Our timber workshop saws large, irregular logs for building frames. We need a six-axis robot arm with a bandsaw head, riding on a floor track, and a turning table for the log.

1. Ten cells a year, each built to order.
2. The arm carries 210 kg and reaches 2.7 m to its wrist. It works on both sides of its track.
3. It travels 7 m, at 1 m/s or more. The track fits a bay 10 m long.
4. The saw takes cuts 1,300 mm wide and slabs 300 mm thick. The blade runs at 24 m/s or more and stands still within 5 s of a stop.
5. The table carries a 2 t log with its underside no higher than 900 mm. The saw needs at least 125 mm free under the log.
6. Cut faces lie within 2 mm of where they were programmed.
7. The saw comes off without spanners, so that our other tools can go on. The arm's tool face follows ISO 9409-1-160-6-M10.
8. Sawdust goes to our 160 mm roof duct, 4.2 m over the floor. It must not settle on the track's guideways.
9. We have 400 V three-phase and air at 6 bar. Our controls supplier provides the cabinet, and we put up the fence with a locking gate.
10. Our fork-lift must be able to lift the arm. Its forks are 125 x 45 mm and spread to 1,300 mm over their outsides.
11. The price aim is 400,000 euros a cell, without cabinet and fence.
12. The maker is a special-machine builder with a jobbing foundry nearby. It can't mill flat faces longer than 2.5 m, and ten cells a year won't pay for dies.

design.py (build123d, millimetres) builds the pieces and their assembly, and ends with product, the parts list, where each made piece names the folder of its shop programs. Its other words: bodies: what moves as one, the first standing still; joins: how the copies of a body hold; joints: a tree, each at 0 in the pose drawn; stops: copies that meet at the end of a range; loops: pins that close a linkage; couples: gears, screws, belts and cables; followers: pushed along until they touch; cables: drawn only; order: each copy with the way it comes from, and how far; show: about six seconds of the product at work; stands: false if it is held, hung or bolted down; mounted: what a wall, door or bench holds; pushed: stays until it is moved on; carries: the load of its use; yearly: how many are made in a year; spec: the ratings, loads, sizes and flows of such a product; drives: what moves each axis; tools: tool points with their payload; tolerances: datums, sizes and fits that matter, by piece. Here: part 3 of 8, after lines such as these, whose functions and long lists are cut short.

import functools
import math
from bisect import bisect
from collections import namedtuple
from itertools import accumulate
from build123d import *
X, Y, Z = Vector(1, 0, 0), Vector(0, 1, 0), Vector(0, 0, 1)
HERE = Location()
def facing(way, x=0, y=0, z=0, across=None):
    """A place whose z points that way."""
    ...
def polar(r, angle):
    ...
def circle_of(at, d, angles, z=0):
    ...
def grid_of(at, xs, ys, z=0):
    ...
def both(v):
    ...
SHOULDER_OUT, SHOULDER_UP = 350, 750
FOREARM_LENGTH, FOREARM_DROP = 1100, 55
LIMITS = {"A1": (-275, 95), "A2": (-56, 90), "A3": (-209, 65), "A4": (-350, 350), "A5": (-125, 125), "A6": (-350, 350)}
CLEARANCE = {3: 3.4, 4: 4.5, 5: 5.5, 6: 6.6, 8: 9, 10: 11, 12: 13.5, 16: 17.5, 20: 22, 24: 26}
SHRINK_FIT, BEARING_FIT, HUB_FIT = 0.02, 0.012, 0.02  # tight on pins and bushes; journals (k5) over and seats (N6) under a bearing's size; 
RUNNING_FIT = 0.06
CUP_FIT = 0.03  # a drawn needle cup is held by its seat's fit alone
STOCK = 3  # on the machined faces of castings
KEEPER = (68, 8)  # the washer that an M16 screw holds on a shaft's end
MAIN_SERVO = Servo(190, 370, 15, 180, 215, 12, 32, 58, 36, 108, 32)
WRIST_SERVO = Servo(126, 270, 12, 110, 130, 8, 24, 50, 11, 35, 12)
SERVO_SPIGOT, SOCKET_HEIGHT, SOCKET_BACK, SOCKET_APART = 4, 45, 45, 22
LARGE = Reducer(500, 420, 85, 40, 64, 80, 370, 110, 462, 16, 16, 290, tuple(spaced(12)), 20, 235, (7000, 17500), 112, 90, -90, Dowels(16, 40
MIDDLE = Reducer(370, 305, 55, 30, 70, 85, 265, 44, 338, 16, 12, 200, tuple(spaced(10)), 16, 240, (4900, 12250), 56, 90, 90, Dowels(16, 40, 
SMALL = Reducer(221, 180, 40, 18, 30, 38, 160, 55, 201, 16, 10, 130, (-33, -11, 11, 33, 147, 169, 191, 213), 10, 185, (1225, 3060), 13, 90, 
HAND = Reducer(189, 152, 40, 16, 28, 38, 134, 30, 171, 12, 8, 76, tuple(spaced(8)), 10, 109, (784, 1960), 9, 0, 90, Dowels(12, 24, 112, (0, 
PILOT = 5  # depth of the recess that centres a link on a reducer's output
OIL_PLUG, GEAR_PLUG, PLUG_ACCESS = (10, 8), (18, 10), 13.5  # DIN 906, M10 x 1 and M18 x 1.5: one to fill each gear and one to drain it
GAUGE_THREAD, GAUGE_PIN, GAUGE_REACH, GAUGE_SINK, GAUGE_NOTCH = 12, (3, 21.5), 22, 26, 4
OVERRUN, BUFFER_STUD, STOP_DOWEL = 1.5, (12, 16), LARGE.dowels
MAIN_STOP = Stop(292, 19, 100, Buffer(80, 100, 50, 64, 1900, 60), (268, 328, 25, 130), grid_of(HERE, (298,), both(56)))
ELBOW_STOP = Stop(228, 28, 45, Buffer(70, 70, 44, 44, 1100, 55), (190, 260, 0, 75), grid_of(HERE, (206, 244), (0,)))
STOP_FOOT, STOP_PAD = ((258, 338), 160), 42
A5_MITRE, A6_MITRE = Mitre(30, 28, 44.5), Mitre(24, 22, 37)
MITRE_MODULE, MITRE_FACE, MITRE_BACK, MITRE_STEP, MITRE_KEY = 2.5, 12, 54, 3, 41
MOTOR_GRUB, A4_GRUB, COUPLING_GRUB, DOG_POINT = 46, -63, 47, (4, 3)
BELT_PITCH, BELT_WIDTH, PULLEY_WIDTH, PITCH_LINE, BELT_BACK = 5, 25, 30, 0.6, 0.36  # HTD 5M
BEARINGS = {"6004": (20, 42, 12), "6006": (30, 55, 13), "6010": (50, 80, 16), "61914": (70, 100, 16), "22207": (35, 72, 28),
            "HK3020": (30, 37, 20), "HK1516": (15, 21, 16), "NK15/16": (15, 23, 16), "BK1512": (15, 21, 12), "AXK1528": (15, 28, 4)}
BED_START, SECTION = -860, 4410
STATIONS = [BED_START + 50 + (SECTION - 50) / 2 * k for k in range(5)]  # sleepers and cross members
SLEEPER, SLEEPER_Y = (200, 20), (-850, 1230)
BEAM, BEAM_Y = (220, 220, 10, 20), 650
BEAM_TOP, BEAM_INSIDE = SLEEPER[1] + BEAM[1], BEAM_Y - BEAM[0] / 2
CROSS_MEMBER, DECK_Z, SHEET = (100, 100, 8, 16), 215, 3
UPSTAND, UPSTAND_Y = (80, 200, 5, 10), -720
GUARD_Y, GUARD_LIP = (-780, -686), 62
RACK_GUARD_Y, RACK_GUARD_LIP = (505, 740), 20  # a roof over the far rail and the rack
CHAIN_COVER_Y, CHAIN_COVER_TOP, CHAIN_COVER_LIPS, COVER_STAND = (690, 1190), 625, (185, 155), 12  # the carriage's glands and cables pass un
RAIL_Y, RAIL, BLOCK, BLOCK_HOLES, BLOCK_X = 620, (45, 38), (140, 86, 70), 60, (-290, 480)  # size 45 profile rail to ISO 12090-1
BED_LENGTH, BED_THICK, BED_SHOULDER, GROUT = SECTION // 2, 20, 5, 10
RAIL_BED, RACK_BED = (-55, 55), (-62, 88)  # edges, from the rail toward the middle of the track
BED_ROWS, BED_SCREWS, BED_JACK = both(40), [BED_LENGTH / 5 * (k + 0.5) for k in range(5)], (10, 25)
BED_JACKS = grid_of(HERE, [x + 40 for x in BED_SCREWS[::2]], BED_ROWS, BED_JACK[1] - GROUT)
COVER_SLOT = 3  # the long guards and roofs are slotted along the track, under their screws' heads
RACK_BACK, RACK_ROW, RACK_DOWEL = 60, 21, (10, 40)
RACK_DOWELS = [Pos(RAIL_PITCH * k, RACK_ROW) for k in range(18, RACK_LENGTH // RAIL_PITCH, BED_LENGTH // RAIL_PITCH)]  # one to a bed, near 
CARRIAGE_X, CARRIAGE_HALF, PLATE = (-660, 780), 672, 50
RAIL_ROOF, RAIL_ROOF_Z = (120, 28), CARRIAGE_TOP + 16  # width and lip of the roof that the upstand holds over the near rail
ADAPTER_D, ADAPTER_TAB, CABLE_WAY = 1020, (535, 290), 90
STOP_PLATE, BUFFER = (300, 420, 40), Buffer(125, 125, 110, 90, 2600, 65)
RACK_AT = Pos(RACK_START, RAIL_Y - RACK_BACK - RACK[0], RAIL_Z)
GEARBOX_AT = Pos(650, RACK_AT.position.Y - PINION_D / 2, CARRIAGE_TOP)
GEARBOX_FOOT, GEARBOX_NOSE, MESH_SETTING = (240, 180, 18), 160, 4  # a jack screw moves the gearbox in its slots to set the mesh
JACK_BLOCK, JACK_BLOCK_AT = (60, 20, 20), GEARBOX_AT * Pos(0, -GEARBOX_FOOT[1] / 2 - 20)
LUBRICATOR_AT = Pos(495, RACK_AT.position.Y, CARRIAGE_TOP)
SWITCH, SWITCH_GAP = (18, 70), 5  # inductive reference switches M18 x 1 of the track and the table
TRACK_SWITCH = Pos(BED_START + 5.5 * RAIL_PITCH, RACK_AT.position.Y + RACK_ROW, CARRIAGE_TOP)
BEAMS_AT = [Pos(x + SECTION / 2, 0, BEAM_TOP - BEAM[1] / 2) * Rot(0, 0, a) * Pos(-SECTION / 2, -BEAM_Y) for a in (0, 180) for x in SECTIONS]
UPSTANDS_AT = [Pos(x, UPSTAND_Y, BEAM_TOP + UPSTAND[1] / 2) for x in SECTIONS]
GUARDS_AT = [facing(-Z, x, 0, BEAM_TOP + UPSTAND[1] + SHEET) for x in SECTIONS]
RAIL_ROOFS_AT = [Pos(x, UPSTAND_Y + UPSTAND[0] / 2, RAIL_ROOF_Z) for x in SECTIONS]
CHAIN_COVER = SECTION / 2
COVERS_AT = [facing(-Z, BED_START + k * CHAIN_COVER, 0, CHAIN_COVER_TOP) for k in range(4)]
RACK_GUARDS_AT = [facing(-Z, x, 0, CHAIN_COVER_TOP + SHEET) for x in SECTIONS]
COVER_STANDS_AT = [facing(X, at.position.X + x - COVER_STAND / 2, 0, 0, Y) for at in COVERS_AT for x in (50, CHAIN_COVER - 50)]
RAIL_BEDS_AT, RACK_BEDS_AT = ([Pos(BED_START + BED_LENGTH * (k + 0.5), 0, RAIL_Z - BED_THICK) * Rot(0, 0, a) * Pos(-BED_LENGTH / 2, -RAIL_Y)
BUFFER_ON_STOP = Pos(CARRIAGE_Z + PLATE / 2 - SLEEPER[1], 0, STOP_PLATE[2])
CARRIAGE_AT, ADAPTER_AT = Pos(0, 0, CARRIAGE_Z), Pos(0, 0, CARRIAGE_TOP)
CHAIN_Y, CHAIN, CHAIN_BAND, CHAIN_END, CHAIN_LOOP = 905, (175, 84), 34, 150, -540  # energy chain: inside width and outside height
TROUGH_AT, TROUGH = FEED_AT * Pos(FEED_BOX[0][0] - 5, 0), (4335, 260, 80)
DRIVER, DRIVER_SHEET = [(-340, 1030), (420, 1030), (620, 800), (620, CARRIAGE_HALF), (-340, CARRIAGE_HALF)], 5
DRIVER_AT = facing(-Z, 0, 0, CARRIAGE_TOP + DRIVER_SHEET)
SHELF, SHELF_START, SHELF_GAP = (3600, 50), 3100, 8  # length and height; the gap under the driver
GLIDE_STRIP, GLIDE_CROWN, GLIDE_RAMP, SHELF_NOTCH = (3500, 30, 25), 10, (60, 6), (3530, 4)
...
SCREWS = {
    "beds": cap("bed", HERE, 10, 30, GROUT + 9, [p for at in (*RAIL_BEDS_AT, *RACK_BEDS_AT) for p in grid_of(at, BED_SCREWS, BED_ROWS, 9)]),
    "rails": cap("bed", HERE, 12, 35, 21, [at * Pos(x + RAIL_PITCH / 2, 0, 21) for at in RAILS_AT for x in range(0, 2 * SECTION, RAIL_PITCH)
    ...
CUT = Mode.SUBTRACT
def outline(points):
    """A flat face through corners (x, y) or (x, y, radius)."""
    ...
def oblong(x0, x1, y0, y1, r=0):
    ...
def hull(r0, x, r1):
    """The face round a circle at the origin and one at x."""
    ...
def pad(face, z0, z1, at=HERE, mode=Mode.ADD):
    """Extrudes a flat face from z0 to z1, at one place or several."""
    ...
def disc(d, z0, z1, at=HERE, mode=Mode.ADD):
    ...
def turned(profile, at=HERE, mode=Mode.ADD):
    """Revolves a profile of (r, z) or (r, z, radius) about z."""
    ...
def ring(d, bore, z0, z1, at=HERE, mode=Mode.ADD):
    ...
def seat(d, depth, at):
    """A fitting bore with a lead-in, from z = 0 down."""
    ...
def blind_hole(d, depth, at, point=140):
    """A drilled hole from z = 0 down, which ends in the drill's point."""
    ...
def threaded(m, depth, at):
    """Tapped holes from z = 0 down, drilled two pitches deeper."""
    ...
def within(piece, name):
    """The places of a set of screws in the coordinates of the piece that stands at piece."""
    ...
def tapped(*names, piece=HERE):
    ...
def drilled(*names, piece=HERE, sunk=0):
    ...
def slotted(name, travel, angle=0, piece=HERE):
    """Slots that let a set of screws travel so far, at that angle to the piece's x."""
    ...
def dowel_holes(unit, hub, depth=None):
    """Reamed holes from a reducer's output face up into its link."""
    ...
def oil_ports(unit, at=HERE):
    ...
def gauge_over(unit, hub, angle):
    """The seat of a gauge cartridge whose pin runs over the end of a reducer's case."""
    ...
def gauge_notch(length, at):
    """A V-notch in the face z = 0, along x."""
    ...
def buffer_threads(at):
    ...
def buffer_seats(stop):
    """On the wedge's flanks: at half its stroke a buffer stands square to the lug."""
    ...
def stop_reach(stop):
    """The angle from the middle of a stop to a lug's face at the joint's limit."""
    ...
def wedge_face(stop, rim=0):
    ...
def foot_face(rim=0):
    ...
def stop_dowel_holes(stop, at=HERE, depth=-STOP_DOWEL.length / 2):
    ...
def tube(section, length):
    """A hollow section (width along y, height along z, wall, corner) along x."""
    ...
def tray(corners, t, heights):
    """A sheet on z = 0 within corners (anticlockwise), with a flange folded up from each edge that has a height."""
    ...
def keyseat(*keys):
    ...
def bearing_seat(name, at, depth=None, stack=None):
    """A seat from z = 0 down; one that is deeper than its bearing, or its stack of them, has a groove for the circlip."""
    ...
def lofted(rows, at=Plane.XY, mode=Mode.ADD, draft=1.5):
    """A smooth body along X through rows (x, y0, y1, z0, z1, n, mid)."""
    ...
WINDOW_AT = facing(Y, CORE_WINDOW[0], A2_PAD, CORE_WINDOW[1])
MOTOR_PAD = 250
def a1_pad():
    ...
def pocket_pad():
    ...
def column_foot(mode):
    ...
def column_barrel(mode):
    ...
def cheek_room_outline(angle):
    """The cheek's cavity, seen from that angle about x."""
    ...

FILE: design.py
@functools.cache
def column_skin():
    with BuildPart() as skin:
        lofted([(x, low, high, -left, -right, n, -COLUMN_PARTING) for x, low, high, left, right, n in CHEEK], Plane.XZ, draft=3)
        column_foot(Mode.ADD)
        column_barrel(Mode.ADD)
        pad(oblong(*both(98), *both(98), 22), -STOCK, 32, A1_MOTOR)
        turned([(0, STOCK), (52, STOCK), (58, -285), (0, -285)], COLUMN_PIVOT)
        turned([(0, STOCK), (82, STOCK), (86, -30), (0, -30)], WINDOW_AT)
        for at, depth in zip(COLUMN_STOPS.values(), (RIM_Z[0] + 6 - A1_FACE, STOP_PAD)):
            extrude(foot_face(2).moved(at * Pos(0, 0, STOCK)), -depth - STOCK, taper=-2)
        pad(oblong(*both(POCKET_PAD / 2), -FOOT_SIZE[1] - 25, FOOT_SIZE[1] / 2 + 4, 10), RIM_Z[1] - 8 - POCKET_SEAT, STOCK, [at * POCKET_FOOT for at in POCKETS_AT])
    return skin.part


@functools.cache
def column_room():
    back, bore, wide, roof = A2_FACE - A2_PAD, LARGE.pilot / 2 - STOCK, BARREL_D / 2 - IRON_WALL - 3, A1_FACE - DOME_TOP + IRON_WALL
    with BuildPart() as room:
        for angle in range(0, 180, 30):
            pad(cheek_room_outline(angle), *both(2 * SHOULDER_UP), Rot(angle, 0, 0), Mode.INTERSECT if angle else Mode.ADD)
        column_foot(CUT)
        column_barrel(CUT)
        disc(104, -PIN_SEAT - 25, 0, COLUMN_PIVOT, CUT)
        pad(foot_face(2), -STOP_PAD, 0, COLUMN_STOPS["A2"], CUT)
        disc(PIN_D - 2 * STOCK, -140, 50, COLUMN_PIVOT)
        disc(CORE_WINDOW_D - 2 * STOCK, -70, 60, WINDOW_AT)
        turned([(0, 60), (bore, 60), (bore, -40), (wide - 6, -42), (wide, -48), (wide, back + 60), (wide - 20, back + 39), (MAIN_SERVO.spigot / 2 - STOCK, back + 28),
                (MAIN_SERVO.spigot / 2 - STOCK, back - 60), (0, back - 60)], A2_AT)
        turned([(0, 30), (bore, 30), (bore, -40), (bore + 12, -48), (bore + 10, roof + 9), (bore + 1, roof), (CENTRE_TUBE[0] / 2 + 4, roof),
                (CENTRE_TUBE[0] / 2 + 4, A1_FACE - A1_PAD - 15), (0, A1_FACE - A1_PAD - 15)], A1_AT)
        disc(A1_PINION + 16, -15, 45, A1_MOTOR)
        disc(LEAD_WINDOW_D, 20, A2_PAD + 40, facing(Y, LEAD_WINDOW[0], 0, LEAD_WINDOW[1]))
    return room.part


def make_column():
    with BuildPart() as column:
        add(column_skin())
        add(column_room(), mode=CUT)
        for at in (A1_AT, A2_AT):
            disc(BARREL_D, 0, 10, at, CUT)
            seat(LARGE.pilot, 48, at)
        pad(a1_pad(), -10, 0, A1_MOTOR, CUT)
        seat(MAIN_SERVO.spigot, SERVO_SPIGOT + 1, A1_MOTOR * facing(-Z))
        disc(MOTOR_PAD + 10, -10, 0, A2_MOTOR, CUT)
        seat(MAIN_SERVO.spigot, 32, A2_MOTOR * facing(-Z))
        disc(110, 0, 10, COLUMN_PIVOT, CUT)
        seat(PIN_D, PIN_SEAT + 2, COLUMN_PIVOT)
        disc(170, 0, 10, WINDOW_AT, CUT)
        seat(CORE_WINDOW_D, 12, WINDOW_AT)
        for at in COLUMN_STOPS.values():
            pad(foot_face(6), 0, 10, at, CUT)
            stop_dowel_holes(MAIN_STOP, at)
        pad(pocket_pad(), 0, STOCK, [at * POCKET_FOOT for at in POCKETS_AT], CUT)
        threaded(GAUGE_THREAD, 20, A1_GAUGE)
        disc(SCREWS["saddle"].m, -SADDLE_FOOT - RIM_Z[1] + A1_FACE, 0, SCREWS["saddle"].places, CUT)
        seat(*CENTRE_SEAL, CEILING)
        disc(GEAR_PLUG[0], -26, 5, A1_PLUGS, CUT)
        tapped("A1 case", "A1 stop", "A2 case", "A2 stop", "A1 motor", "A2 motor", "pockets")
        disc(DRAIN, *RIM_Z, [Pos(*p) for p in COLUMN_DRAINS], CUT)
    return column.part


LINK_PLANE = Plane((0, 0, 0), x_dir=Z, z_dir=-X)
LINK_GAUGES = [gauge_over(unit, at, unit.notch) for at, unit, *_ in LINK_HUBS]


def stop_lug(first, last, root, tip):
    """A lug between two radial faces."""
    return outline([polar(root, first), (*polar(tip, first), 4), (*polar(tip, last), 4), polar(root, last)])


@functools.cache
def link_skin():
    with BuildPart() as skin:
        lofted([(z, y0, y1, -half, half, LINK_FULLNESS, 0) for z, y0, y1, half in LINK_ROWS], LINK_PLANE)
        for at, _, d, _, _ in LINK_HUBS:
            turned([(0, -PILOT - STOCK), (d / 2, -PILOT - STOCK), (d / 2, 62, 25), (d / 2 - 30, 84), (0, 84)], at * Rot(0, 0, 90))
        ear = math.hypot(*BALANCER_PIN)
        pad(hull(48, ear - 215, 56), -47, STOCK, LINK_PIN * Rot(0, 0, -math.degrees(math.asin(BALANCER_PIN[1] / ear))))
        turned([(0, -104), (44, -104, 8), (47, -35), (0, -35)], LINK_PIN)
        pad(outline([(30, 22), (90, 20), (90, -40), (20, -24)]), -100, -35, LINK_PIN)
        for way, limit in zip(both(1), LIMITS["A2"]):
            face = A2_STOP_ANGLE + limit + way * stop_reach(MAIN_STOP)
            pad(stop_lug(face, face + way * A2_LUG[0], *A2_LUG[1]), *A2_LUG[2], LOWER_HUB)
        half = 180 - (LIMITS["A3"][1] - LIMITS["A3"][0]) / 2 - stop_reach(ELBOW_STOP)
        pad(stop_lug(-90 - half, -90 + half, *A3_LUG[0]), *A3_LUG[1], UPPER_HUB)
        turned([(0, STOCK), (20, STOCK), (26, -42), (0, -42)], LINK_CLAMPS + STRIP_BOSSES)
    return skin.part


@functools.cache
def link_room():
    with BuildPart() as room:
        rows = [(z, y0 + LINK_WALL, y1 - LINK_WALL, LINK_WALL - half, half - LINK_WALL, LINK_FULLNESS, 0) for z, y0, y1, half in LINK_ROWS[6:10]]
        lofted([(100, -338, -128, -168, 168, 4, 0), *rows, (1160, -332, -232, -112, 112, 4, 0)], LINK_PLANE)
        for at, unit, _, cup, floor in LINK_HUBS:
            turned([(0, -60), (unit.hub_circle / 2 - 45, -60), (unit.hub_circle / 2 - 45, floor + STOCK), (cup / 2, floor + STOCK, 12), (cup / 2, 400), (0, 400)], at * Rot(0, 0, -90))
        disc(PIN_D - 2 * STOCK, -220, 50, LINK_PIN)
    return room.part


def make_link_arm():
    with BuildPart() as link:
        add(link_skin())
        add(link_room(), mode=CUT)
        for at, unit, d, _, floor in LINK_HUBS:
            dowel_holes(unit, at, floor + STOCK)
            disc(d + 4, -20, -PILOT, at, CUT)
            seat(unit.hub, PILOT, at * facing(-Z, 0, 0, -PILOT))
        disc(106, 0, 10, LINK_PIN, CUT)
        seat(PIN_D, PIN_SEAT + 2, LINK_PIN)
        disc(44, 0, 10, LINK_CLAMPS + STRIP_BOSSES, CUT)
        threaded(12, 20, LINK_CLAMPS)
        tapped("link strip")
        disc(GAUGE_SINK, 0, 250, LINK_GAUGES, CUT)
        disc(GAUGE_THREAD, -GAUGE_REACH, 0, LINK_GAUGES, CUT)
        drilled("A2 hub", "A3 hub", sunk=STOCK)
        disc(DRAIN, 0, 450, [facing(-Y, x, 0, z) for x, z in LINK_DRAINS], CUT)
    return link.part


def elbow_pad():
    return wedge_face(ELBOW_STOP, 10)


@functools.cache
def forearm_skin():
    back = A3_FACE - A3_PAD
    with BuildPart() as skin:
        lofted([(x, low, high, -half, half, n, 0) for x, low, high, half, n in FOREARM_ROWS], Plane.XZ, draft=3)
        turned([(0, STOCK), (186, STOCK), (191, A3_FACE), (187, back + 34, 45), (MOTOR_PAD / 2 + 5, back + 10), (MOTOR_PAD / 2, back - STOCK), (0, back - STOCK)], A3_AT * Rot(0, 0, 90))
        turned([(0, 0), (TOP_PAD_D / 2 - 2, 0), (TOP_PAD_D / 2, -85), (0, -85)], grid_of(CRADLE_AT, TOP_PADS, (0,)))
        extrude(wedge_face(ELBOW_STOP, 5).moved(A3_STOP_AT * Pos(0, 0, STOCK)), A3_FACE - STOCK, taper=-1.5)
    return skin.part


@functools.cache
def forearm_room():
    back, wall = A3_FACE - A3_PAD, LIGHT_WALL
    with BuildPart() as room:
        rows = [(x, low + wall, high - wall, wall - half, half - wall, n, 0) for x, low, high, half, n in FOREARM_ROWS[1:-1]]
        lofted([(ARM_REAR + REAR_WALL, -278, 170, -68, 68, 6, 0), *rows, (ARM_NOSE - 45, -162, 52, -107, 107, 2, 0)], Plane.XZ)
        disc(A3_FACE_D + 30, -26, 60, A3_AT, CUT)
        pad(wedge_face(ELBOW_STOP, 5), -STOP_PAD, 0, A3_STOP_AT, CUT)
        disc(MIDDLE.flange + 4, -34, 0, A3_AT, CUT)
        turned([(0, 60), (MIDDLE.pilot / 2 - STOCK, 60), (MIDDLE.pilot / 2 - STOCK, -35), (173, -37, 8), (172, back + 48, 30), (MAIN_SERVO.spigot / 2 - STOCK, back + 28),
                (MAIN_SERVO.spigot / 2 - STOCK, back - 60), (0, back - 60)], A3_AT * Rot(0, 0, 90))
        disc(SMALL.pilot - 2 * STOCK, -70, 60, A4_AT)
        disc(BEARINGS["6010"][1] - 8, -50, 60, REAR)
    return room.part


def make_forearm():
    with BuildPart() as forearm:
        add(forearm_skin())
        add(forearm_room(), mode=CUT)
        disc(A3_FACE_D, 0, 50, A3_AT, CUT)
        pad(elbow_pad(), 0, 50, A3_STOP_AT, CUT)
        stop_dowel_holes(ELBOW_STOP, A3_STOP_AT)
        seat(MIDDLE.pilot, 38, A3_AT)
        disc(MOTOR_PAD + 10, -10, 0, A3_MOTOR, CUT)
        seat(MAIN_SERVO.spigot, 32, A3_MOTOR * facing(-Z))
        disc(600, 0, 10, [A4_AT, REAR], CUT)
        seat(SMALL.pilot, 46, A4_AT)
        bearing_seat("6010", REAR)
        disc(DRAIN, -200, 200, [facing(Y, x, 0, z) for x, z in FOREARM_DRAINS], CUT)
        disc(DRAIN, ARM_REAR - ARM_NOSE, 0, [*NOSE_HOLDS, *REAR_HOLDS], CUT)
        disc(HOLD_ACCESS, -REAR_WALL - 1, 0, NOSE_HOLDS, CUT)
        tapped("A3 case", "A3 stop", "A3 motor", "A4 case", "bearing keeper", "carrier low", "carrier high", "cradle")
    return forearm.part


def carrier_outline():
    return oblong(*both(CARRIER[0] / 2), *both(CARRIER[1] / 2), CARRIER[0] / 2 - MOTOR_PITCH - BELT_WINDOW / 2)

def sliding_seat(x):
    return hull(WRIST_SERVO.spigot / 2, BELT_SETTING, WRIST_SERVO.spigot / 2).moved(Pos(x - BELT_SETTING / 2, 0))


def make_motor_carrier():
    with BuildPart() as carrier:
        pad(carrier_outline(), 0, WRIST_MOTOR_STEPS[2][1])
        for x, z in WRIST_MOTOR_STEPS[:2]:
            pad(oblong(*sorted((math.copysign(CARRIER_TOWER / 2, x), 2 * x)), *both(CARRIER[1])), z, 200, mode=CUT)
            pad(hull(BELT_ROOM, x, BELT_ROOM), 0, z - CARRIER_PLATE, mode=CUT)
            pad(oblong(*both(BELT_WINDOW / 2), *both(CARRIER[1])), 0, z - CARRIER_PLATE, Pos(x, 0), CUT)
            pad(sliding_seat(x), z - SERVO_SPIGOT - 1, z, mode=CUT)
        seat(WRIST_SERVO.spigot, SERVO_SPIGOT + 1, Pos(0, 0, WRIST_MOTOR_STEPS[2][1]))
        for x, z in WRIST_MOTOR_STEPS:
            disc(2 * BELT_ROOM - 2, 0, z, Pos(x, 0), CUT)
        disc(KEEPER_ROOM[0], 0, KEEPER_ROOM[1], mode=CUT)
        disc(SCREWS["belt jack"].m, -45, 0, within(REAR, "belt jack"), CUT)
        drilled("carrier low", "carrier high", piece=REAR)
        slotted("belt motors", BELT_SETTING, piece=REAR)
        tapped("A6 motor", "carrier cover left", "carrier cover right", piece=REAR)
    return carrier.part


def make_carrier_cover():
    end, (_, low), (_, high) = MOTOR_PITCH + BELT_WINDOW / 2, *WRIST_MOTOR_STEPS[:2]
    with BuildPart() as cover:
        pad(outline([(x, y, 3) for x, y in ((-end, 0.5), (end, 0.5), (end, high), (-CARRIER_TOWER / 2, high), (-CARRIER_TOWER / 2, low), (-end, low))]), 0, CARRIER_SHEET)
        drilled("carrier cover right", piece=CARRIER_COVERS[0])
    return cover.part


def make_nut_strip():
    with BuildPart() as strip:
        pad(oblong(*both(NUT_STRIP[0] / 2), *both(NUT_STRIP[1] / 2)), 0, NUT_STRIP[2])
        tapped("belt motors", piece=NUT_STRIPS[0])
    return strip.part


def make_bearing_keeper():
    with BuildPart() as keeper:
        ring(*BEARING_KEEPER[:2], 0, BEARING_KEEPER[2])
        drilled("bearing keeper", piece=REAR)
    return keeper.part


FORK_GAUGES = [gauge_over(SMALL, A4_HUB, 0), gauge_over(SMALL, A5_HUB, -90)]


def cheek_face(cheek, inset=0):
    return hull(cheek.radius - inset, cheek.rear, cheek.rear_radius - inset)


@functools.cache
def fork_skin():
    with BuildPart() as skin:
        for cheek in (LARGE_CHEEK, SMALL_CHEEK):
            pad(cheek_face(cheek), cheek.inner - COVER_FACE, STOCK, cover_at(cheek))
        fillet([e for e in skin.edges() if abs(e.center().Y) < LARGE_CHEEK.inner + 1], 3)
        lofted([(x, y0, y1, -half, half, n, 0) for x, y0, y1, half, n in FORK_ROWS])
        turned([(0, -SMALL_BOSS), (79, -SMALL_BOSS, 4), (80, SMALL_CHEEK.inner + 5), (0, SMALL_CHEEK.inner + 5)], facing(-Y))
        disc(SMALL.hub + 4, A5_PAD - STOCK, POCKET_FLOOR, facing(Y))
        disc(GAUGE_SINK - 2, FORK_REAR - STOCK - FORK_GAUGES[0].position.X, STOCK, FORK_GAUGES[0])
        for x, half, z in ((-262, 25, 62), (-222, 50, 53)):  # the screw tunnels start square here
            pad(oblong(x, -150, *both(half), 8), z, 100, [HERE, facing(-Z)], CUT)
    return skin.part


@functools.cache
def fork_room():
    with BuildPart() as room:
        lofted([(x, y0, y1, -half, half, n, 0) for x, y0, y1, half, n in FORK_ROOM])
        for sleeve, at in zip(SLEEVES, CARTRIDGES):
            disc(sleeve.d - 2 * STOCK, 50, COVER_FACE, at)
        disc(CENTRING - 2 * STOCK, 100, COVER_FACE, facing(Y))
        for cheek in (LARGE_CHEEK, SMALL_CHEEK):
            pad(cheek_face(cheek, COVER_RIM + STOCK), POCKET_FLOOR + STOCK - COVER_FACE, 30, cover_at(cheek))
    return room.part


def make_wrist_fork():
    with BuildPart() as fork:
        add(fork_skin())
        add(fork_room(), mode=CUT)
        for cheek in (LARGE_CHEEK, SMALL_CHEEK):
            pad(cheek_face(cheek, -2), 0, 10, cover_at(cheek), CUT)
            pad(cheek_face(cheek, COVER_RIM), POCKET_FLOOR - COVER_FACE, 0, cover_at(cheek), CUT)
        for sleeve, at in zip(SLEEVES, CARTRIDGES):
            seat(sleeve.d, POCKET_FLOOR - sleeve.nose + 1, at * Pos(0, 0, POCKET_FLOOR))
        disc(PILOT_SEAT[0], -PILOT_SEAT[1], 1, PILOT_BEARING, CUT)
        seat(CENTRING, 20, facing(Y, 0, POCKET_FLOOR))
        disc(SMALL.hub + 6, A5_PAD - 10, A5_PAD, facing(Y), CUT)
        disc(220, 0, 10, facing(-X, FORK_REAR), CUT)
        seat(SMALL.hub, PILOT, facing(-X, FORK_REAR))
        drilled("A4 hub", sunk=150)  # reached through tunnels from the front
        drilled("A5 hub")
        dowel_holes(SMALL, A4_HUB)
        dowel_holes(SMALL, A5_HUB, POCKET_FLOOR - A5_PAD)
        disc(GAUGE_SINK, 0, 120, FORK_GAUGES[0], CUT)
        disc(GAUGE_THREAD, -GAUGE_REACH, 0, FORK_GAUGES, CUT)
        disc(PLUG_FACE, 0, 30, FORK_OIL_PLUGS, CUT)
        disc(GEAR_PLUG[0], -45, 0, FORK_OIL_PLUGS, CUT)
        tapped("cartridge 1", "cartridge 2", "cartridge 3", "tensioner 1", "tensioner 2", "large cover", "small cover")
        disc(DRAIN, -400, 200, FORK_DRAINS, CUT)
        disc(DRAIN, LARGE_CHEEK.inner - COVER_FACE, 0, FORK_HOLDS, CUT)
    return fork.part


@functools.cache
def cover_skin(cheek):
    with BuildPart() as skin:
        add(Solid.make_loft([cheek_face(cheek, inset).outer_wire().moved(Pos(0, 0, z)) for inset, z in ((0, -STOCK), (2, COVER_HEIGHT))], ruled=True))
        fillet(skin.edges().group_by(Axis.Z)[-1], 20)
    return skin.part


@functools.cache
def cover_room(cheek):
    with BuildPart() as room:
        pad(cheek_face(cheek, COVER_RIM), -30, COVER_HEIGHT - COVER_WALL)
        fillet(room.edges().group_by(Axis.Z)[-1], 8)
    return room.part


def wrist_cover(cheek, screws):
    with BuildPart() as cover:
        add(cover_skin(cheek))
        add(cover_room(cheek), mode=CUT)
        pad(cheek_face(cheek, -2), -10, 0, mode=CUT)
        drilled(screws, piece=cover_at(cheek), sunk=COVER_HEIGHT)
    return cover.part


def make_large_cover():
    return wrist_cover(LARGE_CHEEK, "large cover")


def make_small_cover():
    return wrist_cover(SMALL_CHEEK, "small cover")


@functools.cache
def swing_skin():
    right, left = SWING_SIDES[0] - STOCK, SWING_SIDES[1] + STOCK
    with BuildPart() as skin:
        turned([(0, right), (79, right), (SWING_R, 2, 150), (SWING_R, left), (0, left)], facing(Y, across=-X))
        turned([(0, 40), (72, 40), (98, 112, 90), (NOSE_R, 156, 60), (NOSE_R, SWING_NOSE + STOCK), (0, SWING_NOSE + STOCK)], facing(X, across=Y))
        disc(176, -120, right, facing(Y), CUT)  # room for the fork's small boss
        turned([(0, STOCK), (14, STOCK), (17, -16), (0, -16)], SWING_PAD)
        for way in both(1):
            extrude(oblong(*SWING_PANEL[:2], *both(SWING_PANEL[2]), 10).moved(facing(Z * way, 0, 0, way * (NOSE_R - 21))), 20, taper=8)
    return skin.part


@functools.cache
def swing_room():
    bearing = BEARINGS["61914"]
    with BuildPart() as room:
        turned([(0, -110), (bearing[1] / 2 - 4, -110), (bearing[1] / 2 - 4, -36), (72, -36), (100, 8, 40), (102, 42, 6), (SMALL.pilot / 2 - STOCK, 48), (SMALL.pilot / 2 - STOCK, A5_FACE + STOCK),
                (SMALL.flange / 2 - 2, A5_FACE + STOCK), (SMALL.flange / 2 - 2, 160), (0, 160)], facing(Y, across=-X))
        turned([(0, 40), (44, 40), (50, 95), (HAND.pilot / 2 - STOCK, 118), (HAND.pilot / 2 - STOCK, A6_FACE + STOCK), (HAND.flange / 2 - 2, A6_FACE + STOCK), (HAND.flange / 2 - 2, 240), (0, 240)], facing(X, across=Y))
        turned([(0, 40), (36, 40), (46, 112, 12), (0, 112)], [facing(X, 0, -14, z, Y) for z in both(24)])
    return room.part


def make_swing_housing():
    with BuildPart() as swing:
        add(swing_skin())
        add(swing_room(), mode=CUT)
        disc(176, 0, 10, facing(-Y, 0, SWING_SIDES[0]), CUT)
        seat(*SWING_SEAT, facing(-Y, 0, SWING_SIDES[0]))
        disc(2 * SWING_R + 4, 0, 10, [facing(Y, 0, SWING_SIDES[1]), facing(X, SWING_NOSE)], CUT)
        for unit, at in ((SMALL, A5_AT), (HAND, A6_AT)):
            disc(unit.flange + SHROUD_GAP, 0, 40, at, CUT)
            seat(unit.pilot, unit.depth + 1, at)
        disc(32, 0, 10, SWING_PAD, CUT)
        disc(PLUG_ACCESS, 0, 20, [*oil_ports(SMALL, A5_AT), *oil_ports(HAND, A6_AT)], CUT)
        disc(SWING_RECESS[0], -SWING_RECESS[1], 1, SWING_RECESSES, CUT)
        disc(GEAR_PLUG[0], -30, 5, SWING_PLUG, CUT)
        tapped("A5 case", "A6 case", "gauge holder")
    return swing.part


# ---------------------------------------------------------------- turned and milled pieces of the arm
def shaft_profile(*steps, edge=0.5):
    """(r, z) along a turned outside: z, d, z, d ... z, with its two ends chamfered."""
    points = [(d / 2, z) for z0, d, z1 in zip(steps[::2], steps[1::2], steps[2::2]) for z in (z0, z1)]
    (r0, z0), (r1, z1) = points[0], points[-1]
    return [(r0 - edge, z0), (r0, z0 + edge), *points[1:-1], (r1, z1 - edge), (r1 - edge, z1)]


def shaft(profile, bore=0):
    turned([(bore / 2, profile[0][1]), *profile, (bore / 2, profile[-1][1])])


FLANGE_PROFILE, FLANGE_BORE = shaft_profile(-FLANGE_THICK - PILOT, FLANGE_D, 0, edge=1), 40
FLANGE_NOTCH = facing(-Y, 0, -FLANGE_D / 2, 0, Z)  # the notch of A6
NOTCH_PROFILE = shaft_profile(-NOTCH_POST[1] - NOTCH_SHANK[1], NOTCH_SHANK[0] + 3 * SHRINK_FIT, -NOTCH_POST[1], NOTCH_POST[0], -NOTCH_HEAD[1], NOTCH_HEAD[0], 0, edge=1)
SLEEVE_PROFILES = [shaft_profile(sleeve.nose, sleeve.d - HUB_FIT, POCKET_FLOOR, sleeve.flange, SLEEVE_END, edge=1) for sleeve in SLEEVES]
NOSE_PROFILE = shaft_profile(0, CENTRING, PILOT, NOSE_D, NOSE_FLOOR + MITRE_STEP)
SLEEVE_LIP, SLEEVE_FLOOR = 36, CARTRIDGE_BEARINGS[1] + BEARINGS["6004"][2]
CROSS_PROFILE = shaft_profile(A6_MITRE.toe, 20 + BEARING_FIT, CARTRIDGE_BEARINGS[0] + BEARINGS["6004"][2], 25, CARTRIDGE_BEARINGS[1], 20 + BEARING_FIT, PULLEY_Z + PULLEY_WIDTH)
CROSS_KEYS = [(20, MITRE_KEY), (20, PULLEY_Z + PULLEY_WIDTH / 2)]
CENTRING_PROFILE, CENTRING_BORE = shaft_profile(A5_PAD - PILOT, CENTRING + 0.09, POCKET_FLOOR, edge=1), 80
SHAFT_4_PROFILE = shaft_profile(0, SHAFT_4[1] + BEARING_FIT, ARM_REAR + BEARINGS["6010"][2] - SHAFT_4[0], SHAFT_4_BODY, SHAFT_4_LENGTH - SHAFT_4_PLUG, SHAFT_4[1], SHAFT_4_LENGTH)
APEX_5, APEX_6 = FOREARM_LENGTH + CROSS_5 - SHAFT_5[0], FOREARM_LENGTH + CROSS_6 - SHAFT_6[0]
SHAFT_KEYS = [[(SHAFT_4[1], z) for z in (17, SHAFT_4_LENGTH - 17)], [(SHAFT_5[1], z) for z in (15, APEX_5 - MITRE_KEY)], [(SHAFT_6[1], z) for z in (15, APEX_6 - MITRE_KEY)]]
PIN_PROFILE = shaft_profile(-PIN_SEAT, PIN_D + 0.08, 0, KEEPER[0], PIN_COLLAR, PIN_D - RUNNING_FIT, PIN_END, edge=1)
CENTRE_PROFILE = shaft_profile(BASE_TOP - SCREWS["A1 hub"].grip, CENTRE_TUBE[0] + 0.08, BASE_TOP, CENTRE_TUBE[0] + 8, BASE_TOP + 10, CENTRE_TUBE[0], A1_PAD, edge=1)
CENTRE_MOUTHS = [[(CENTRE_TUBE[1] / 2 + 2, z), (CENTRE_TUBE[1] / 2, z + 6 * way)] for way, (_, z) in ((1, CENTRE_PROFILE[0]), (-1, CENTRE_PROFILE[-1]))]


def make_tool_flange():
    with BuildPart() as flange_:
        shaft(FLANGE_PROFILE, FLANGE_BORE)
        seat(HAND.hub, PILOT, facing(-Z, 0, 0, -FLANGE_THICK - PILOT))
        seat(ISO_PILOT, FLANGE_RECESS, HERE)
        disc(ISO_PIN, -FLANGE_THICK - PILOT, 0, Pos(ISO_CIRCLE / 2, 0), CUT)
        gauge_notch(2 * (FLANGE_THICK + PILOT), FLANGE_NOTCH)
        dowel_holes(HAND, A6_HUB)
        drilled("A6 hub")
        tapped("master")
    return flange_.part


def bearing_sleeve(k):
    with BuildPart() as sleeve:
        shaft(SLEEVE_PROFILES[k], SLEEVE_LIP)
        bearing_seat("6004", facing(-Z, 0, 0, SLEEVES[k].nose), SLEEVE_FLOOR - SLEEVES[k].nose, SLEEVE_FLOOR - MITRE_BACK)
        drilled(f"cartridge {k + 1}", piece=CARTRIDGES[k])
    return sleeve.part


def make_a5_sleeve():
    return bearing_sleeve(0)


def make_bearing_sleeve():
    return bearing_sleeve(1)


def make_bearing_nose():
    with BuildPart() as nose:
        shaft(NOSE_PROFILE, NOSE_LIP)
        bearing_seat("6006", facing(-Z), NOSE_FLOOR)
        drilled("nose", piece=NOSE_AT)
    return nose.part


def make_cross_shaft():
    with BuildPart() as cross:
        shaft(CROSS_PROFILE)
        keyseat(*CROSS_KEYS)
    return cross.part


def make_centring_ring():
    with BuildPart() as centring:
        shaft(CENTRING_PROFILE, CENTRING_BORE)
    return centring.part


def make_outer_shaft():
    with BuildPart() as outer:
        shaft(SHAFT_4_PROFILE, SHAFT_4[2])
        seat(BEARINGS["HK3020"][1] - CUP_FIT, BEARINGS["HK3020"][2], [facing(-Z), Pos(0, 0, SHAFT_4_LENGTH)])
        keyseat(*SHAFT_KEYS[0])
    return outer.part


def dimple(d, z):
    """The hole for the dog point that sets a gear's distance from its apex."""
    disc(DOG_POINT[0], -DOG_POINT[1] - 2, 0, facing(-X, -d / 2, 0, z), CUT)


STEADY_SEAT = (BEARINGS["HK1516"][1] - CUP_FIT, STEADY_DEPTH)
RELIEF_DEPTH, REAMING = STEADY_DEPTH - BEARINGS["HK1516"][2] - 2, 0.3
SHAFT_5_SEATS = [*((*STEADY_SEAT, at) for at in SHAFT_5_ENDS), (*NEEDLE_SEAT, SHAFT_5_ENDS[1])]


def make_middle_shaft():
    with BuildPart() as middle:
        ring(SHAFT_5[1] - HUB_FIT, SHAFT_5[2], 0, SHAFT_5_LENGTH)
        blind_hole(STEADY_RELIEF, RELIEF_DEPTH, SHAFT_5_ENDS, 118)
        for d, depth, at in SHAFT_5_SEATS:
            blind_hole(round(d - REAMING, 1), depth, at, 118)
            disc(d, -depth, 0, at, CUT)
        dimple(SHAFT_5[1], APEX_5 - A5_MITRE.grub)
        keyseat(*SHAFT_KEYS[1])
    return middle.part


def make_inner_shaft():
    with BuildPart() as inner:
        disc(SHAFT_6[1] - HUB_FIT, 0, SHAFT_6_LENGTH)
        dimple(SHAFT_6[1], APEX_6 - A6_MITRE.grub)
        keyseat(*SHAFT_KEYS[2])
    return inner.part


def make_balancer_pin():
    with BuildPart() as pin:
        shaft(PIN_PROFILE)
        tapped("link pin", piece=LINK_PIN)
    return pin.part


def make_centre_tube():
    with BuildPart() as centre:
        turned([*CENTRE_MOUTHS[0][::-1], *CENTRE_PROFILE, *CENTRE_MOUTHS[1]])
    return centre.part


def make_drag_ring():
    with BuildPart() as drag:
        disc(DRAG_RING[0], 0, DRAG_RING[2])
        pad(oblong(0, DRAG_TOOTH[0][1] + 14, *both(DRAG_TOOTH[1] / 2), 6), 0, DRAG_RING[2])
        disc(DRAG_RING[1] + 0.5, 0, DRAG_RING[2], mode=CUT)
    return drag.part


def make_drag_tooth():
    (heel, tip), width, depth = DRAG_TOOTH
    with BuildPart() as tooth:
        pad(outline([(heel, 0), (heel + depth, -depth), (tip, -depth), (tip, 0)]), *both(width / 2), Plane.XZ.location)
    return tooth.part


def make_notch_post():
    with BuildPart() as post:
        shaft(NOTCH_PROFILE)
        gauge_notch(NOTCH_HEAD[0], HERE)
    return post.part


def make_stop_foot():
    with BuildPart() as foot:
        pad(foot_face(), 0, MAIN_STOP.wedge[2])
        drilled("A1 stop", piece=A1_AT)
        stop_dowel_holes(MAIN_STOP, depth=MAIN_STOP.wedge[2])
    return foot.part


def make_stop_wedge():
    with BuildPart() as wedge:
        pad(wedge_face(MAIN_STOP), *MAIN_STOP.wedge[2:])
        buffer_threads(buffer_seats(MAIN_STOP))
    return wedge.part


def make_a3_stop():
    with BuildPart() as stop:
        pad(wedge_face(ELBOW_STOP), *ELBOW_STOP.wedge[2:])
        drilled("A3 stop", piece=A3_STOP_AT)
        stop_dowel_holes(ELBOW_STOP, depth=STOP_DOWEL.length / 2 + 2)
        buffer_threads(buffer_seats(ELBOW_STOP))
    return stop.part


def make_link_strip():
    with BuildPart() as strip:
        pad(oblong(*both(LINK_STRIP[0] / 2), *both(LINK_STRIP[1] / 2), 15), 0, LINK_STRIP[2])
        drilled("link strip", piece=LINK_STRIP_AT)
    return strip.part


def make_gauge_holder():
    with BuildPart() as holder:
        pad(oblong(*GAUGE_HOLDER[0], *both(GAUGE_HOLDER[1] / 2)), 0, GAUGE_HOLDER[2])
        disc(GAUGE_THREAD, -GAUGE_REACH, 0, SWING_PAD.inverse() * A6_GAUGE, CUT)
        drilled("gauge holder", piece=SWING_PAD)
    return holder.part


def make_keeper_washer():
    with BuildPart() as washer:
        ring(KEEPER[0], CLEARANCE[16], 0, KEEPER[1])
    return washer.part


def make_pocket_foot():
    with BuildPart() as foot:
        pad(oblong(*both(FOOT_SIZE[0] / 2), *both(FOOT_SIZE[1] / 2), 8), 0, FOOT_SIZE[2])
        drilled("pockets", piece=POCKETS_AT[0] * POCKET_FOOT)
    return foot.part


def make_outrigger():
    under, side = POCKET_Z - POCKET[1] / 2 - POCKET_SEAT, POCKET_Y - POCKET[0] / 2
    heel, toe = (POCKET_FOOT.position.Y + y for y in both(OUTRIGGER_ROOT / 2))
    with BuildPart() as outrigger:
        pad(outline([(heel, FOOT_SIZE[2]), (toe, FOOT_SIZE[2]), (side + 40, under - 20, 20), (side + 50, under), (side, under), (side, under + 80), (side - 20, under + 80, 10), (heel, 70, 20)]), 0, OUTRIGGER)
    return outrigger.part


def make_fork_pocket():
    with BuildPart() as pocket:
        tube(POCKET, POCKET_LENGTH)
    return pocket.part


def make_cradle_base():
    half, (clamp, front, rear) = HOLDER_KEEL / 2 + 8, (at.position for at in (ARM_CLAMP, *HARNESS_CLAMPS))
    with BuildPart() as base:
        pad(outline([(-184, -half, 4), (clamp.X - 70, -half, 20), (clamp.X - 22, clamp.Y - 20, 10), (front.X + 22, front.Y - 20, 10), (front.X + 22, front.Y + 20, 10), (clamp.X, half, 30),
                     (rear.X + 40, half, 10), (rear.X + 22, rear.Y + 20, 10), (rear.X - 22, rear.Y + 20, 10), (rear.X - 40, half, 10), (-184, half, 4)]), 0, CRADLE_PLATE)
        drilled("cradle", piece=CRADLE_AT)
        disc(CLEARANCE[12], 0, CRADLE_PLATE, [Pos(p.X, p.Y) for p in (clamp, front, rear)], CUT)
    return base.part


def make_cradle_side():
    with BuildPart() as side:
        pad(outline([(-180, CRADLE_PLATE), (180, CRADLE_PLATE), (180, 90, 6), (-100, 140), (-180, 140, 6)]), 0, SHEET)
        pad(outline([(-150, 24, 8), (125, 24, 8), (125, 66, 8), (-150, 114, 8)]), 0, SHEET, mode=CUT)
        drilled("holder right", piece=CRADLE_SIDES[0])
    return side.part


def make_hose_bracket():
    block = TUBE_BLOCK_AT.position
    with BuildPart() as bracket:
        disc(CHANGER_D + 26, 0, BRACKET_THICK)
        pad(hull(46, math.hypot(block.X, block.Y), 42), 0, BRACKET_THICK, Rot(0, 0, math.degrees(math.atan2(block.Y, block.X))))
        disc(ISO_PILOT + 1, 0, BRACKET_THICK, mode=CUT)
        disc(ISO_PIN + 1, 0, BRACKET_THICK, Pos(ISO_CIRCLE / 2, 0), CUT)
        drilled("master", "tube block")
    return bracket.part


TUBE_HEIGHT = TUBE_AT.position.Z - BRACKET_THICK


def make_tube_block():
    with BuildPart() as block:
        pad(oblong(*both(TUBE_BLOCK[0] / 2), *both(TUBE_BLOCK[1] / 2)), 0, TUBE_BLOCK[2])
        seat(BRACKET_TUBE[0] + 0.1, TUBE_BLOCK[0], facing(X, TUBE_BLOCK[0] / 2, 0, TUBE_HEIGHT))
        disc(8, TUBE_HEIGHT, TUBE_BLOCK[2], mode=CUT)
        tapped("tube block", piece=TUBE_BLOCK_AT)
    return block.part


def make_bracket_tube():
    with BuildPart() as bar:
        ring(BRACKET_TUBE[0], BRACKET_TUBE[0] - 2 * BRACKET_TUBE[1], 0, TUBE_LENGTH, facing(X))
    return bar.part


def box_pocket():
    return oblong(*both(BOX[0] / 2 - BOX_WALL), *both(BOX[1] / 2 - BOX_WALL), 14)


def power_cutout():
    return oblong(*both(POWER_CUTOUT[0] / 2), *both(POWER_CUTOUT[1] / 2), 5)


def make_junction_box():
    with BuildPart() as box:
        pad(oblong(*both(BOX[0] / 2), *both(BOX[1] / 2)), 0, BOX[2])
        pad(box_pocket(), BOX_FLOOR, BOX[2], mode=CUT)
        disc(DATA_THREAD, -BOX_WALL, 0, DATA_SOCKET, CUT)
        pad(power_cutout(), -POWER_CUTOUT[2], 0, [*POWER_SOCKETS, BOX_OUTLET], CUT)
        disc(3, -30, 0, within(BOX_AT, "board"), CUT)
        drilled("box", piece=BOX_AT)
        tapped("box lid", "power socket", "entry frame", "box earth", piece=BOX_AT)
    return box.part


def make_box_lid():
    with BuildPart() as lid:
        pad(oblong(*both(BOX[0] / 2), *both(BOX[1] / 2), 3), 0, SHEET)
        drilled("box lid", piece=BOX_AT * Pos(0, 0, BOX[2]))
    return lid.part


def make_resolver_board():
    with BuildPart() as board:
        pad(oblong(*both(BOARD[0] / 2), *both(BOARD[1] / 2)), 0, BOARD[2])
        disc(3.2, -BOARD[2], 0, within(BOARD_AT, "board"), CUT)
    return board.part


# ---------------------------------------------------------------- track
def make_sleeper():
    with BuildPart() as sleeper:
        pad(oblong(*both(SLEEPER[0] / 2), *SLEEPER_Y, 15), 0, SLEEPER[1])
        disc(CLEARANCE[20], 0, SLEEPER[1], grid_of(HERE, both(60), (SLEEPER_Y[0] + 40, SLEEPER_Y[1] - 40)), CUT)  # floor anchors
        tapped("feed", "fixed end", "bed earth", piece=Pos(STATIONS[2], 0, 0))
    return sleeper.part


def make_track_beam():
    with BuildPart() as beam:
        tube(BEAM, SECTION)
        tapped("beds", piece=BEAMS_AT[0])
    return beam.part


def make_cross_member():
    with BuildPart() as member:
        tube(CROSS_MEMBER, 2 * BEAM_INSIDE)
    return member.part


def make_deck():
    with BuildPart() as deck:
        pad(oblong(0, SECTION, 12 - BEAM_INSIDE, BEAM_INSIDE - 30), 0, SHEET)
    return deck.part


def make_upstand():
    with BuildPart() as upstand:
        tube(UPSTAND, SECTION)
        tapped("guards", "rail roofs", piece=UPSTANDS_AT[0])
    return upstand.part

def guide_bed(edges, at):
    with BuildPart() as bed:
        pad(oblong(0, BED_LENGTH, *edges), 0, BED_THICK)
        pad(oblong(0, BED_LENGTH, RAIL[0] / 2, min(edges[1], RACK_BACK)), 0, BED_THICK + BED_SHOULDER)
        disc(BED_JACK[0], *both(BED_THICK), BED_JACKS, CUT)
        drilled("beds", piece=at, sunk=BED_THICK)
        tapped("rails", piece=at)
    return bed.part


def make_rail_bed():
    return guide_bed(RAIL_BED, RAIL_BEDS_AT[0])


def make_rack_bed():
    at = RACK_BEDS_AT[1]
    with BuildPart() as bed:
        add(guide_bed(RACK_BED, at))
        disc(RACK_DOWEL[0], -BED_THICK, 0, [at.inverse() * RACK_AT * p for p in RACK_DOWELS], CUT)
        tapped("rack", piece=at)
    return bed.part


def make_jack_block():
    with BuildPart() as block:
        pad(oblong(*both(JACK_BLOCK[0] / 2), *both(JACK_BLOCK[1] / 2)), 0, JACK_BLOCK[2])
        drilled("jack block", piece=JACK_BLOCK_AT)
        tapped("mesh jack", piece=JACK_BLOCK_AT)
    return block.part


def make_stop_plate():
    half, knee = STOP_PLATE[0] / 2, DECK_Z - SLEEPER[1]
    with BuildPart() as stop:
        pad(outline([(0, -half), (knee, -half), (STOP_PLATE[1], -75, 20), (STOP_PLATE[1], 75, 20), (knee, half), (0, half)]), 0, STOP_PLATE[2])
        buffer_threads(BUFFER_ON_STOP)
    return stop.part


def make_rail_guard():
    with BuildPart() as guard:
        tray([(0, -GUARD_Y[1]), (SECTION, -GUARD_Y[1]), (SECTION, -GUARD_Y[0]), (0, -GUARD_Y[0])], SHEET, (0, 0, GUARD_LIP, 0))
        slotted("guards", COVER_SLOT, piece=GUARDS_AT[0])
    return guard.part


def make_rail_roof():
    with BuildPart() as roof:
        tray([(0, 0), (SECTION, 0), (SECTION, RAIL_ROOF[0]), (0, RAIL_ROOF[0])], SHEET, (RAIL_ROOF[1], 0, 0, 0))
        slotted("rail roofs", COVER_SLOT, piece=RAIL_ROOFS_AT[0])
    return roof.part


def make_chain_cover():
    with BuildPart() as cover:
        tray([(0, -CHAIN_COVER_Y[1]), (CHAIN_COVER, -CHAIN_COVER_Y[1]), (CHAIN_COVER, -CHAIN_COVER_Y[0]), (0, -CHAIN_COVER_Y[0])], SHEET, (CHAIN_COVER_LIPS[0], 0, CHAIN_COVER_LIPS[1], 0))
        drilled("chain covers", "rack guards", piece=COVERS_AT[0])
    return cover.part


def make_rack_guard():
    with BuildPart() as guard:
        tray([(0, -RACK_GUARD_Y[1]), (SECTION, -RACK_GUARD_Y[1]), (SECTION, -RACK_GUARD_Y[0]), (0, -RACK_GUARD_Y[0])], SHEET, (0, 0, RACK_GUARD_LIP, 0))
        slotted("rack guards", COVER_SLOT, piece=RACK_GUARDS_AT[0])
    return guard.part


def make_chain_trough():
    length, half, height = TROUGH[0], TROUGH[1] / 2, TROUGH[2]
    with BuildPart() as trough:
        tray([(-length, -half), (0, -half), (0, half), (-length, half)], SHEET, (height, 0, height, 0))
        drilled("fixed end", piece=TROUGH_AT)
    return trough.part


def make_chain_driver():
    with BuildPart() as driver:
        tray([(x, -y) for x, y in DRIVER], DRIVER_SHEET, (0, 0, 0, PLATE, 0))
        drilled("driver", piece=DRIVER_AT)
        tapped("moving end", piece=DRIVER_AT)
    return driver.part


def make_chain_shelf():
    end = SHELF[0] / 2
    with BuildPart() as shelf:
        tray([(-end, -SHELF_HALF), (end, -SHELF_HALF), (end, SHELF_HALF), (-end, SHELF_HALF)], SHEET, (SHELF[1], 0, SHELF[1], 0))
        pad(oblong(*both(SHELF_NOTCH[0] / 2), *both(SHELF_HALF)), SHELF[1] - SHELF_NOTCH[1], SHELF[1], mode=CUT)
        slotted("shelf", COVER_SLOT, piece=SHELF_AT)
    return shelf.part


def make_shelf_bracket():
    wall, floor, (low, high) = BEAM_Y + BEAM[0] / 2, SHELF_AT.position.Z, BRACKET_ROOT
    near, far = (CHAIN_Y + y for y in both(SHELF_HALF + SHELF_PLAY))
    front, back, top = near - BRACKET_EAR, far + BRACKET_EAR, floor + BRACKET_EAR
    with BuildPart() as bracket:
        pad(outline([(wall, low), (near, low, 20), (back, floor - 40, 20), (back, top, 3), (front, top, 3), (front, high, 10), (wall, high)]), 0, COVER_STAND)
        pad(oblong(near, far, floor, top), 0, COVER_STAND, mode=CUT)
        tapped("shelf", piece=SHELF_BRACKETS_AT[0])
    return bracket.part


def make_cover_stand():
    front, back, top = CHAIN_COVER_Y[0] + 20, CHAIN_COVER_Y[1] - 20, CHAIN_COVER_TOP - SHEET
    with BuildPart() as stand:
        pad(outline([(back - 130, SLEEPER[1]), (back, SLEEPER[1]), (back, top), (front, top), (front, top - 40), (back - 110, top - 100, 40)]), 0, COVER_STAND)
        tapped("chain covers", "rack guards", piece=COVER_STANDS_AT[0])
    return stand.part


def make_carriage():
    with BuildPart() as carriage:
        pad(outline([(CARRIAGE_X[0], -CARRIAGE_HALF, 380), (CARRIAGE_X[1], -CARRIAGE_HALF, 120), (CARRIAGE_X[1], CARRIAGE_HALF, 120), (CARRIAGE_X[0], CARRIAGE_HALF, 380)]), 0, PLATE)
        disc(520, 0, PLATE, mode=CUT)
        for d, at in ((GEARBOX_NOSE + 2 * MESH_SETTING, GEARBOX_AT), (12, LUBRICATOR_AT), (SWITCH[0], TRACK_SWITCH)):
            disc(d, -PLATE, 0, CARRIAGE_AT.inverse() * at, CUT)
        drilled("blocks", piece=CARRIAGE_AT)
        tapped("adapter", "gearbox", "jack block", "driver", "box", "lead clamp", "trunk clamp", "carriage earth", piece=CARRIAGE_AT)
    return carriage.part


def make_adapter_plate():
    with BuildPart() as adapter:
        disc(ADAPTER_D, 0, PLATE)
        pad(oblong(-ADAPTER_TAB[0], 0, *both(ADAPTER_TAB[1]), 10), 0, PLATE)
        disc(440, 0, PLATE, mode=CUT)
        pad(outline([(side * x, y) for side in both(1) for x, y in ((CABLE_WAY / 2, 0), (CABLE_WAY / 2, 380), (240, 470), (240, 520))[::side]]), 0, PLATE, mode=CUT)  # the harness comes in under the base
        disc(BASE_PIN, 0, PLATE, circle_of(HERE, BASE_CIRCLE, BASE_PIN_ANGLES), CUT)
        disc(SCREWS["base"].m, 0, PLATE, circle_of(HERE, BASE_CIRCLE, BASE_BOLT_ANGLES), CUT)
        drilled("adapter", piece=ADAPTER_AT)
    return adapter.part


# ---------------------------------------------------------------- bandsaw
def make_neck_plate():
    with BuildPart() as neck:
        disc(2 * MODULE_FLAT - 2, 0, NECK_PLATE)
        disc(70, 0, NECK_PLATE, mode=CUT)
        tapped("tool plate", piece=Pos(0, 0, NECK_Z))
    return neck.part


def make_neck():
    with BuildPart() as neck:
        tube(NECK, NECK_LENGTH)
    return neck.part


def make_doubler():
    with BuildPart() as doubler:
        pad(oblong(*both(DOUBLER[0] / 2), *both(BACKBONE[1] / 2), 15), 0, DOUBLER[1])
        disc(70, 0, DOUBLER[1], mode=CUT)
    return doubler.part


def make_frame_web():
    with BuildPart() as web:
        pad(oblong(*both(BACKBONE[1] / 2), 0, FRAME_WEB[0]), 0, FRAME_WEB[1])
    return web.part


def make_backbone():
    with BuildPart() as backbone:
        tube(BACKBONE, 2 * BACKBONE_HALF)
        disc(CLEARANCE[8], -20, 0, [at for name in ("channel", "branch", "saw earth") for at in within(BACKBONE_AT, name)], CUT)  # room for the screws' tips
    return backbone.part


def gusset(edge, windows, holes):
    with BuildPart() as cheek:
        pad(outline([(*p, 8) for p in edge]), 0, CHEEK_PLATE)
        for window in windows:
            pad(outline([(*p, 20) for p in window]), 0, CHEEK_PLATE, mode=CUT)
        for d, at in holes:
            disc(d, 0, CHEEK_PLATE, at, CUT)
        tapped("housings", "channel", piece=GUSSETS_AT[0])
    return cheek.part


def make_gusset():
    return gusset(GUSSET, GUSSET_WINDOWS, [(PIVOT_D, FRAME_PINS[1:])])


def make_drive_gusset():
    return gusset(DRIVE_GUSSET, DRIVE_WINDOWS, [(PIVOT_D, FRAME_PINS[1]), (LOCK_HOLE, Pos(WHEEL_X, LOCK_Y))])


def make_frame_pad():
    with BuildPart() as frame_pad:
        pad(oblong(*both(PAD[0] / 2), *both(PAD[1] / 2), 8), 0, CHEEK_PLATE)
        tapped("channel", piece=PADS_AT[0])
    return frame_pad.part


def make_ram_plate():
    with BuildPart() as ram_plate:
        pad(oblong(*both(RAM_PLATE[0] / 2), *both(RAM_PLATE[1] / 2)), 0, RAM_PLATE[2])
        disc(60, 0, RAM_PLATE[2], mode=CUT)
        drilled("ram", piece=RAM_AT * Pos(0, 0, -RAM_PLATE[2]))
    return ram_plate.part


def make_guide_rail():
    with BuildPart() as rail:
        pad(oblong(0, 2 * GUIDE_HALF, *both(GUIDE_RAIL[0] / 2)), *both(GUIDE_RAIL[1] / 2))
        disc(10, *both(GUIDE_RAIL[0]), [facing(Y, GUIDE_HALF + GUIDE_PITCH * (k + 0.5)) for k in range(-9, 9)], CUT)  # in the end holes the guides leave 1524 clear
    return rail.part


def leg_pockets(leg, way):
    """The floors of the pockets in a leg's side toward way times y."""
    width, depth, corner = LEG_POCKET
    return [oblong(*ends, *both(width / 2), corner).moved(facing(Y * way, 0, way * (LEG[0] / 2 - depth))) for ends in (leg.outer if way == leg.side else leg.inner)]


def wheel_leg(leg, *screws):
    with BuildPart() as part:
        tube((LEG[0], BACKBONE[1], *LEG[2:]), leg.length)
        pad(oblong(0, leg.length, *both(LEG[0])), *both(LEG[1] / 2), mode=Mode.INTERSECT)
        for d, y, z in ((PIVOT_D, PIVOT_Y, -LEG[1]), (AXLE_HOLE, WHEEL_Y, -LEG[1]), (WHEEL_PILOT[0], WHEEL_Y, 0)):
            disc(d, z, LEG[1], Pos(leg.top - y, 0), CUT)
        disc(LEG_WINDOW, *both(LEG[1]), grid_of(HERE, leg.windows, (0,)), CUT)
        for way in both(1):
            extrude(leg_pockets(leg, way), LEG_POCKET[1], mode=CUT)
        tapped(*screws, piece=LEGS_AT[leg.side > 0])
    return part.part


def make_drive_leg():
    return wheel_leg(DRIVE_LEG, "drive unit", "drive bearing", "drive tracking", "leg front", "leg back")


def make_tension_lever():
    return wheel_leg(LEVER, "idler unit", "idler bearing", "idler tracking", "lever cap")


WHEEL_HOUSING_PROFILE = shaft_profile(-WHEEL_PILOT[1], WHEEL_PILOT[0] - HUB_FIT, 0, *WHEEL_FLANGE, *WHEEL_BOSS)
WHEEL_FLOOR = WHEEL_BOSS[1] - WHEEL_LIP[1]


def make_bearing_housing():
    with BuildPart() as housing:
        shaft(WHEEL_HOUSING_PROFILE, WHEEL_LIP[0])
        bearing_seat("22207", facing(-Z, 0, 0, -WHEEL_PILOT[1]), WHEEL_PILOT[1] + WHEEL_FLOOR)
        drilled("drive bearing", piece=WHEEL_HOUSINGS_AT[0])
    return housing.part


def make_tracking_plate():
    with BuildPart() as tracking:
        pad(oblong(*both(TRACKING_PLATE[0] / 2), 10 - TRACKING_PLATE[1], 10, 4), 0, TRACKING_PLATE[2])
        drilled("drive tracking", piece=TRACKING_AT[0])
        tapped("drive jack", piece=TRACKING_AT[0])
    return tracking.part
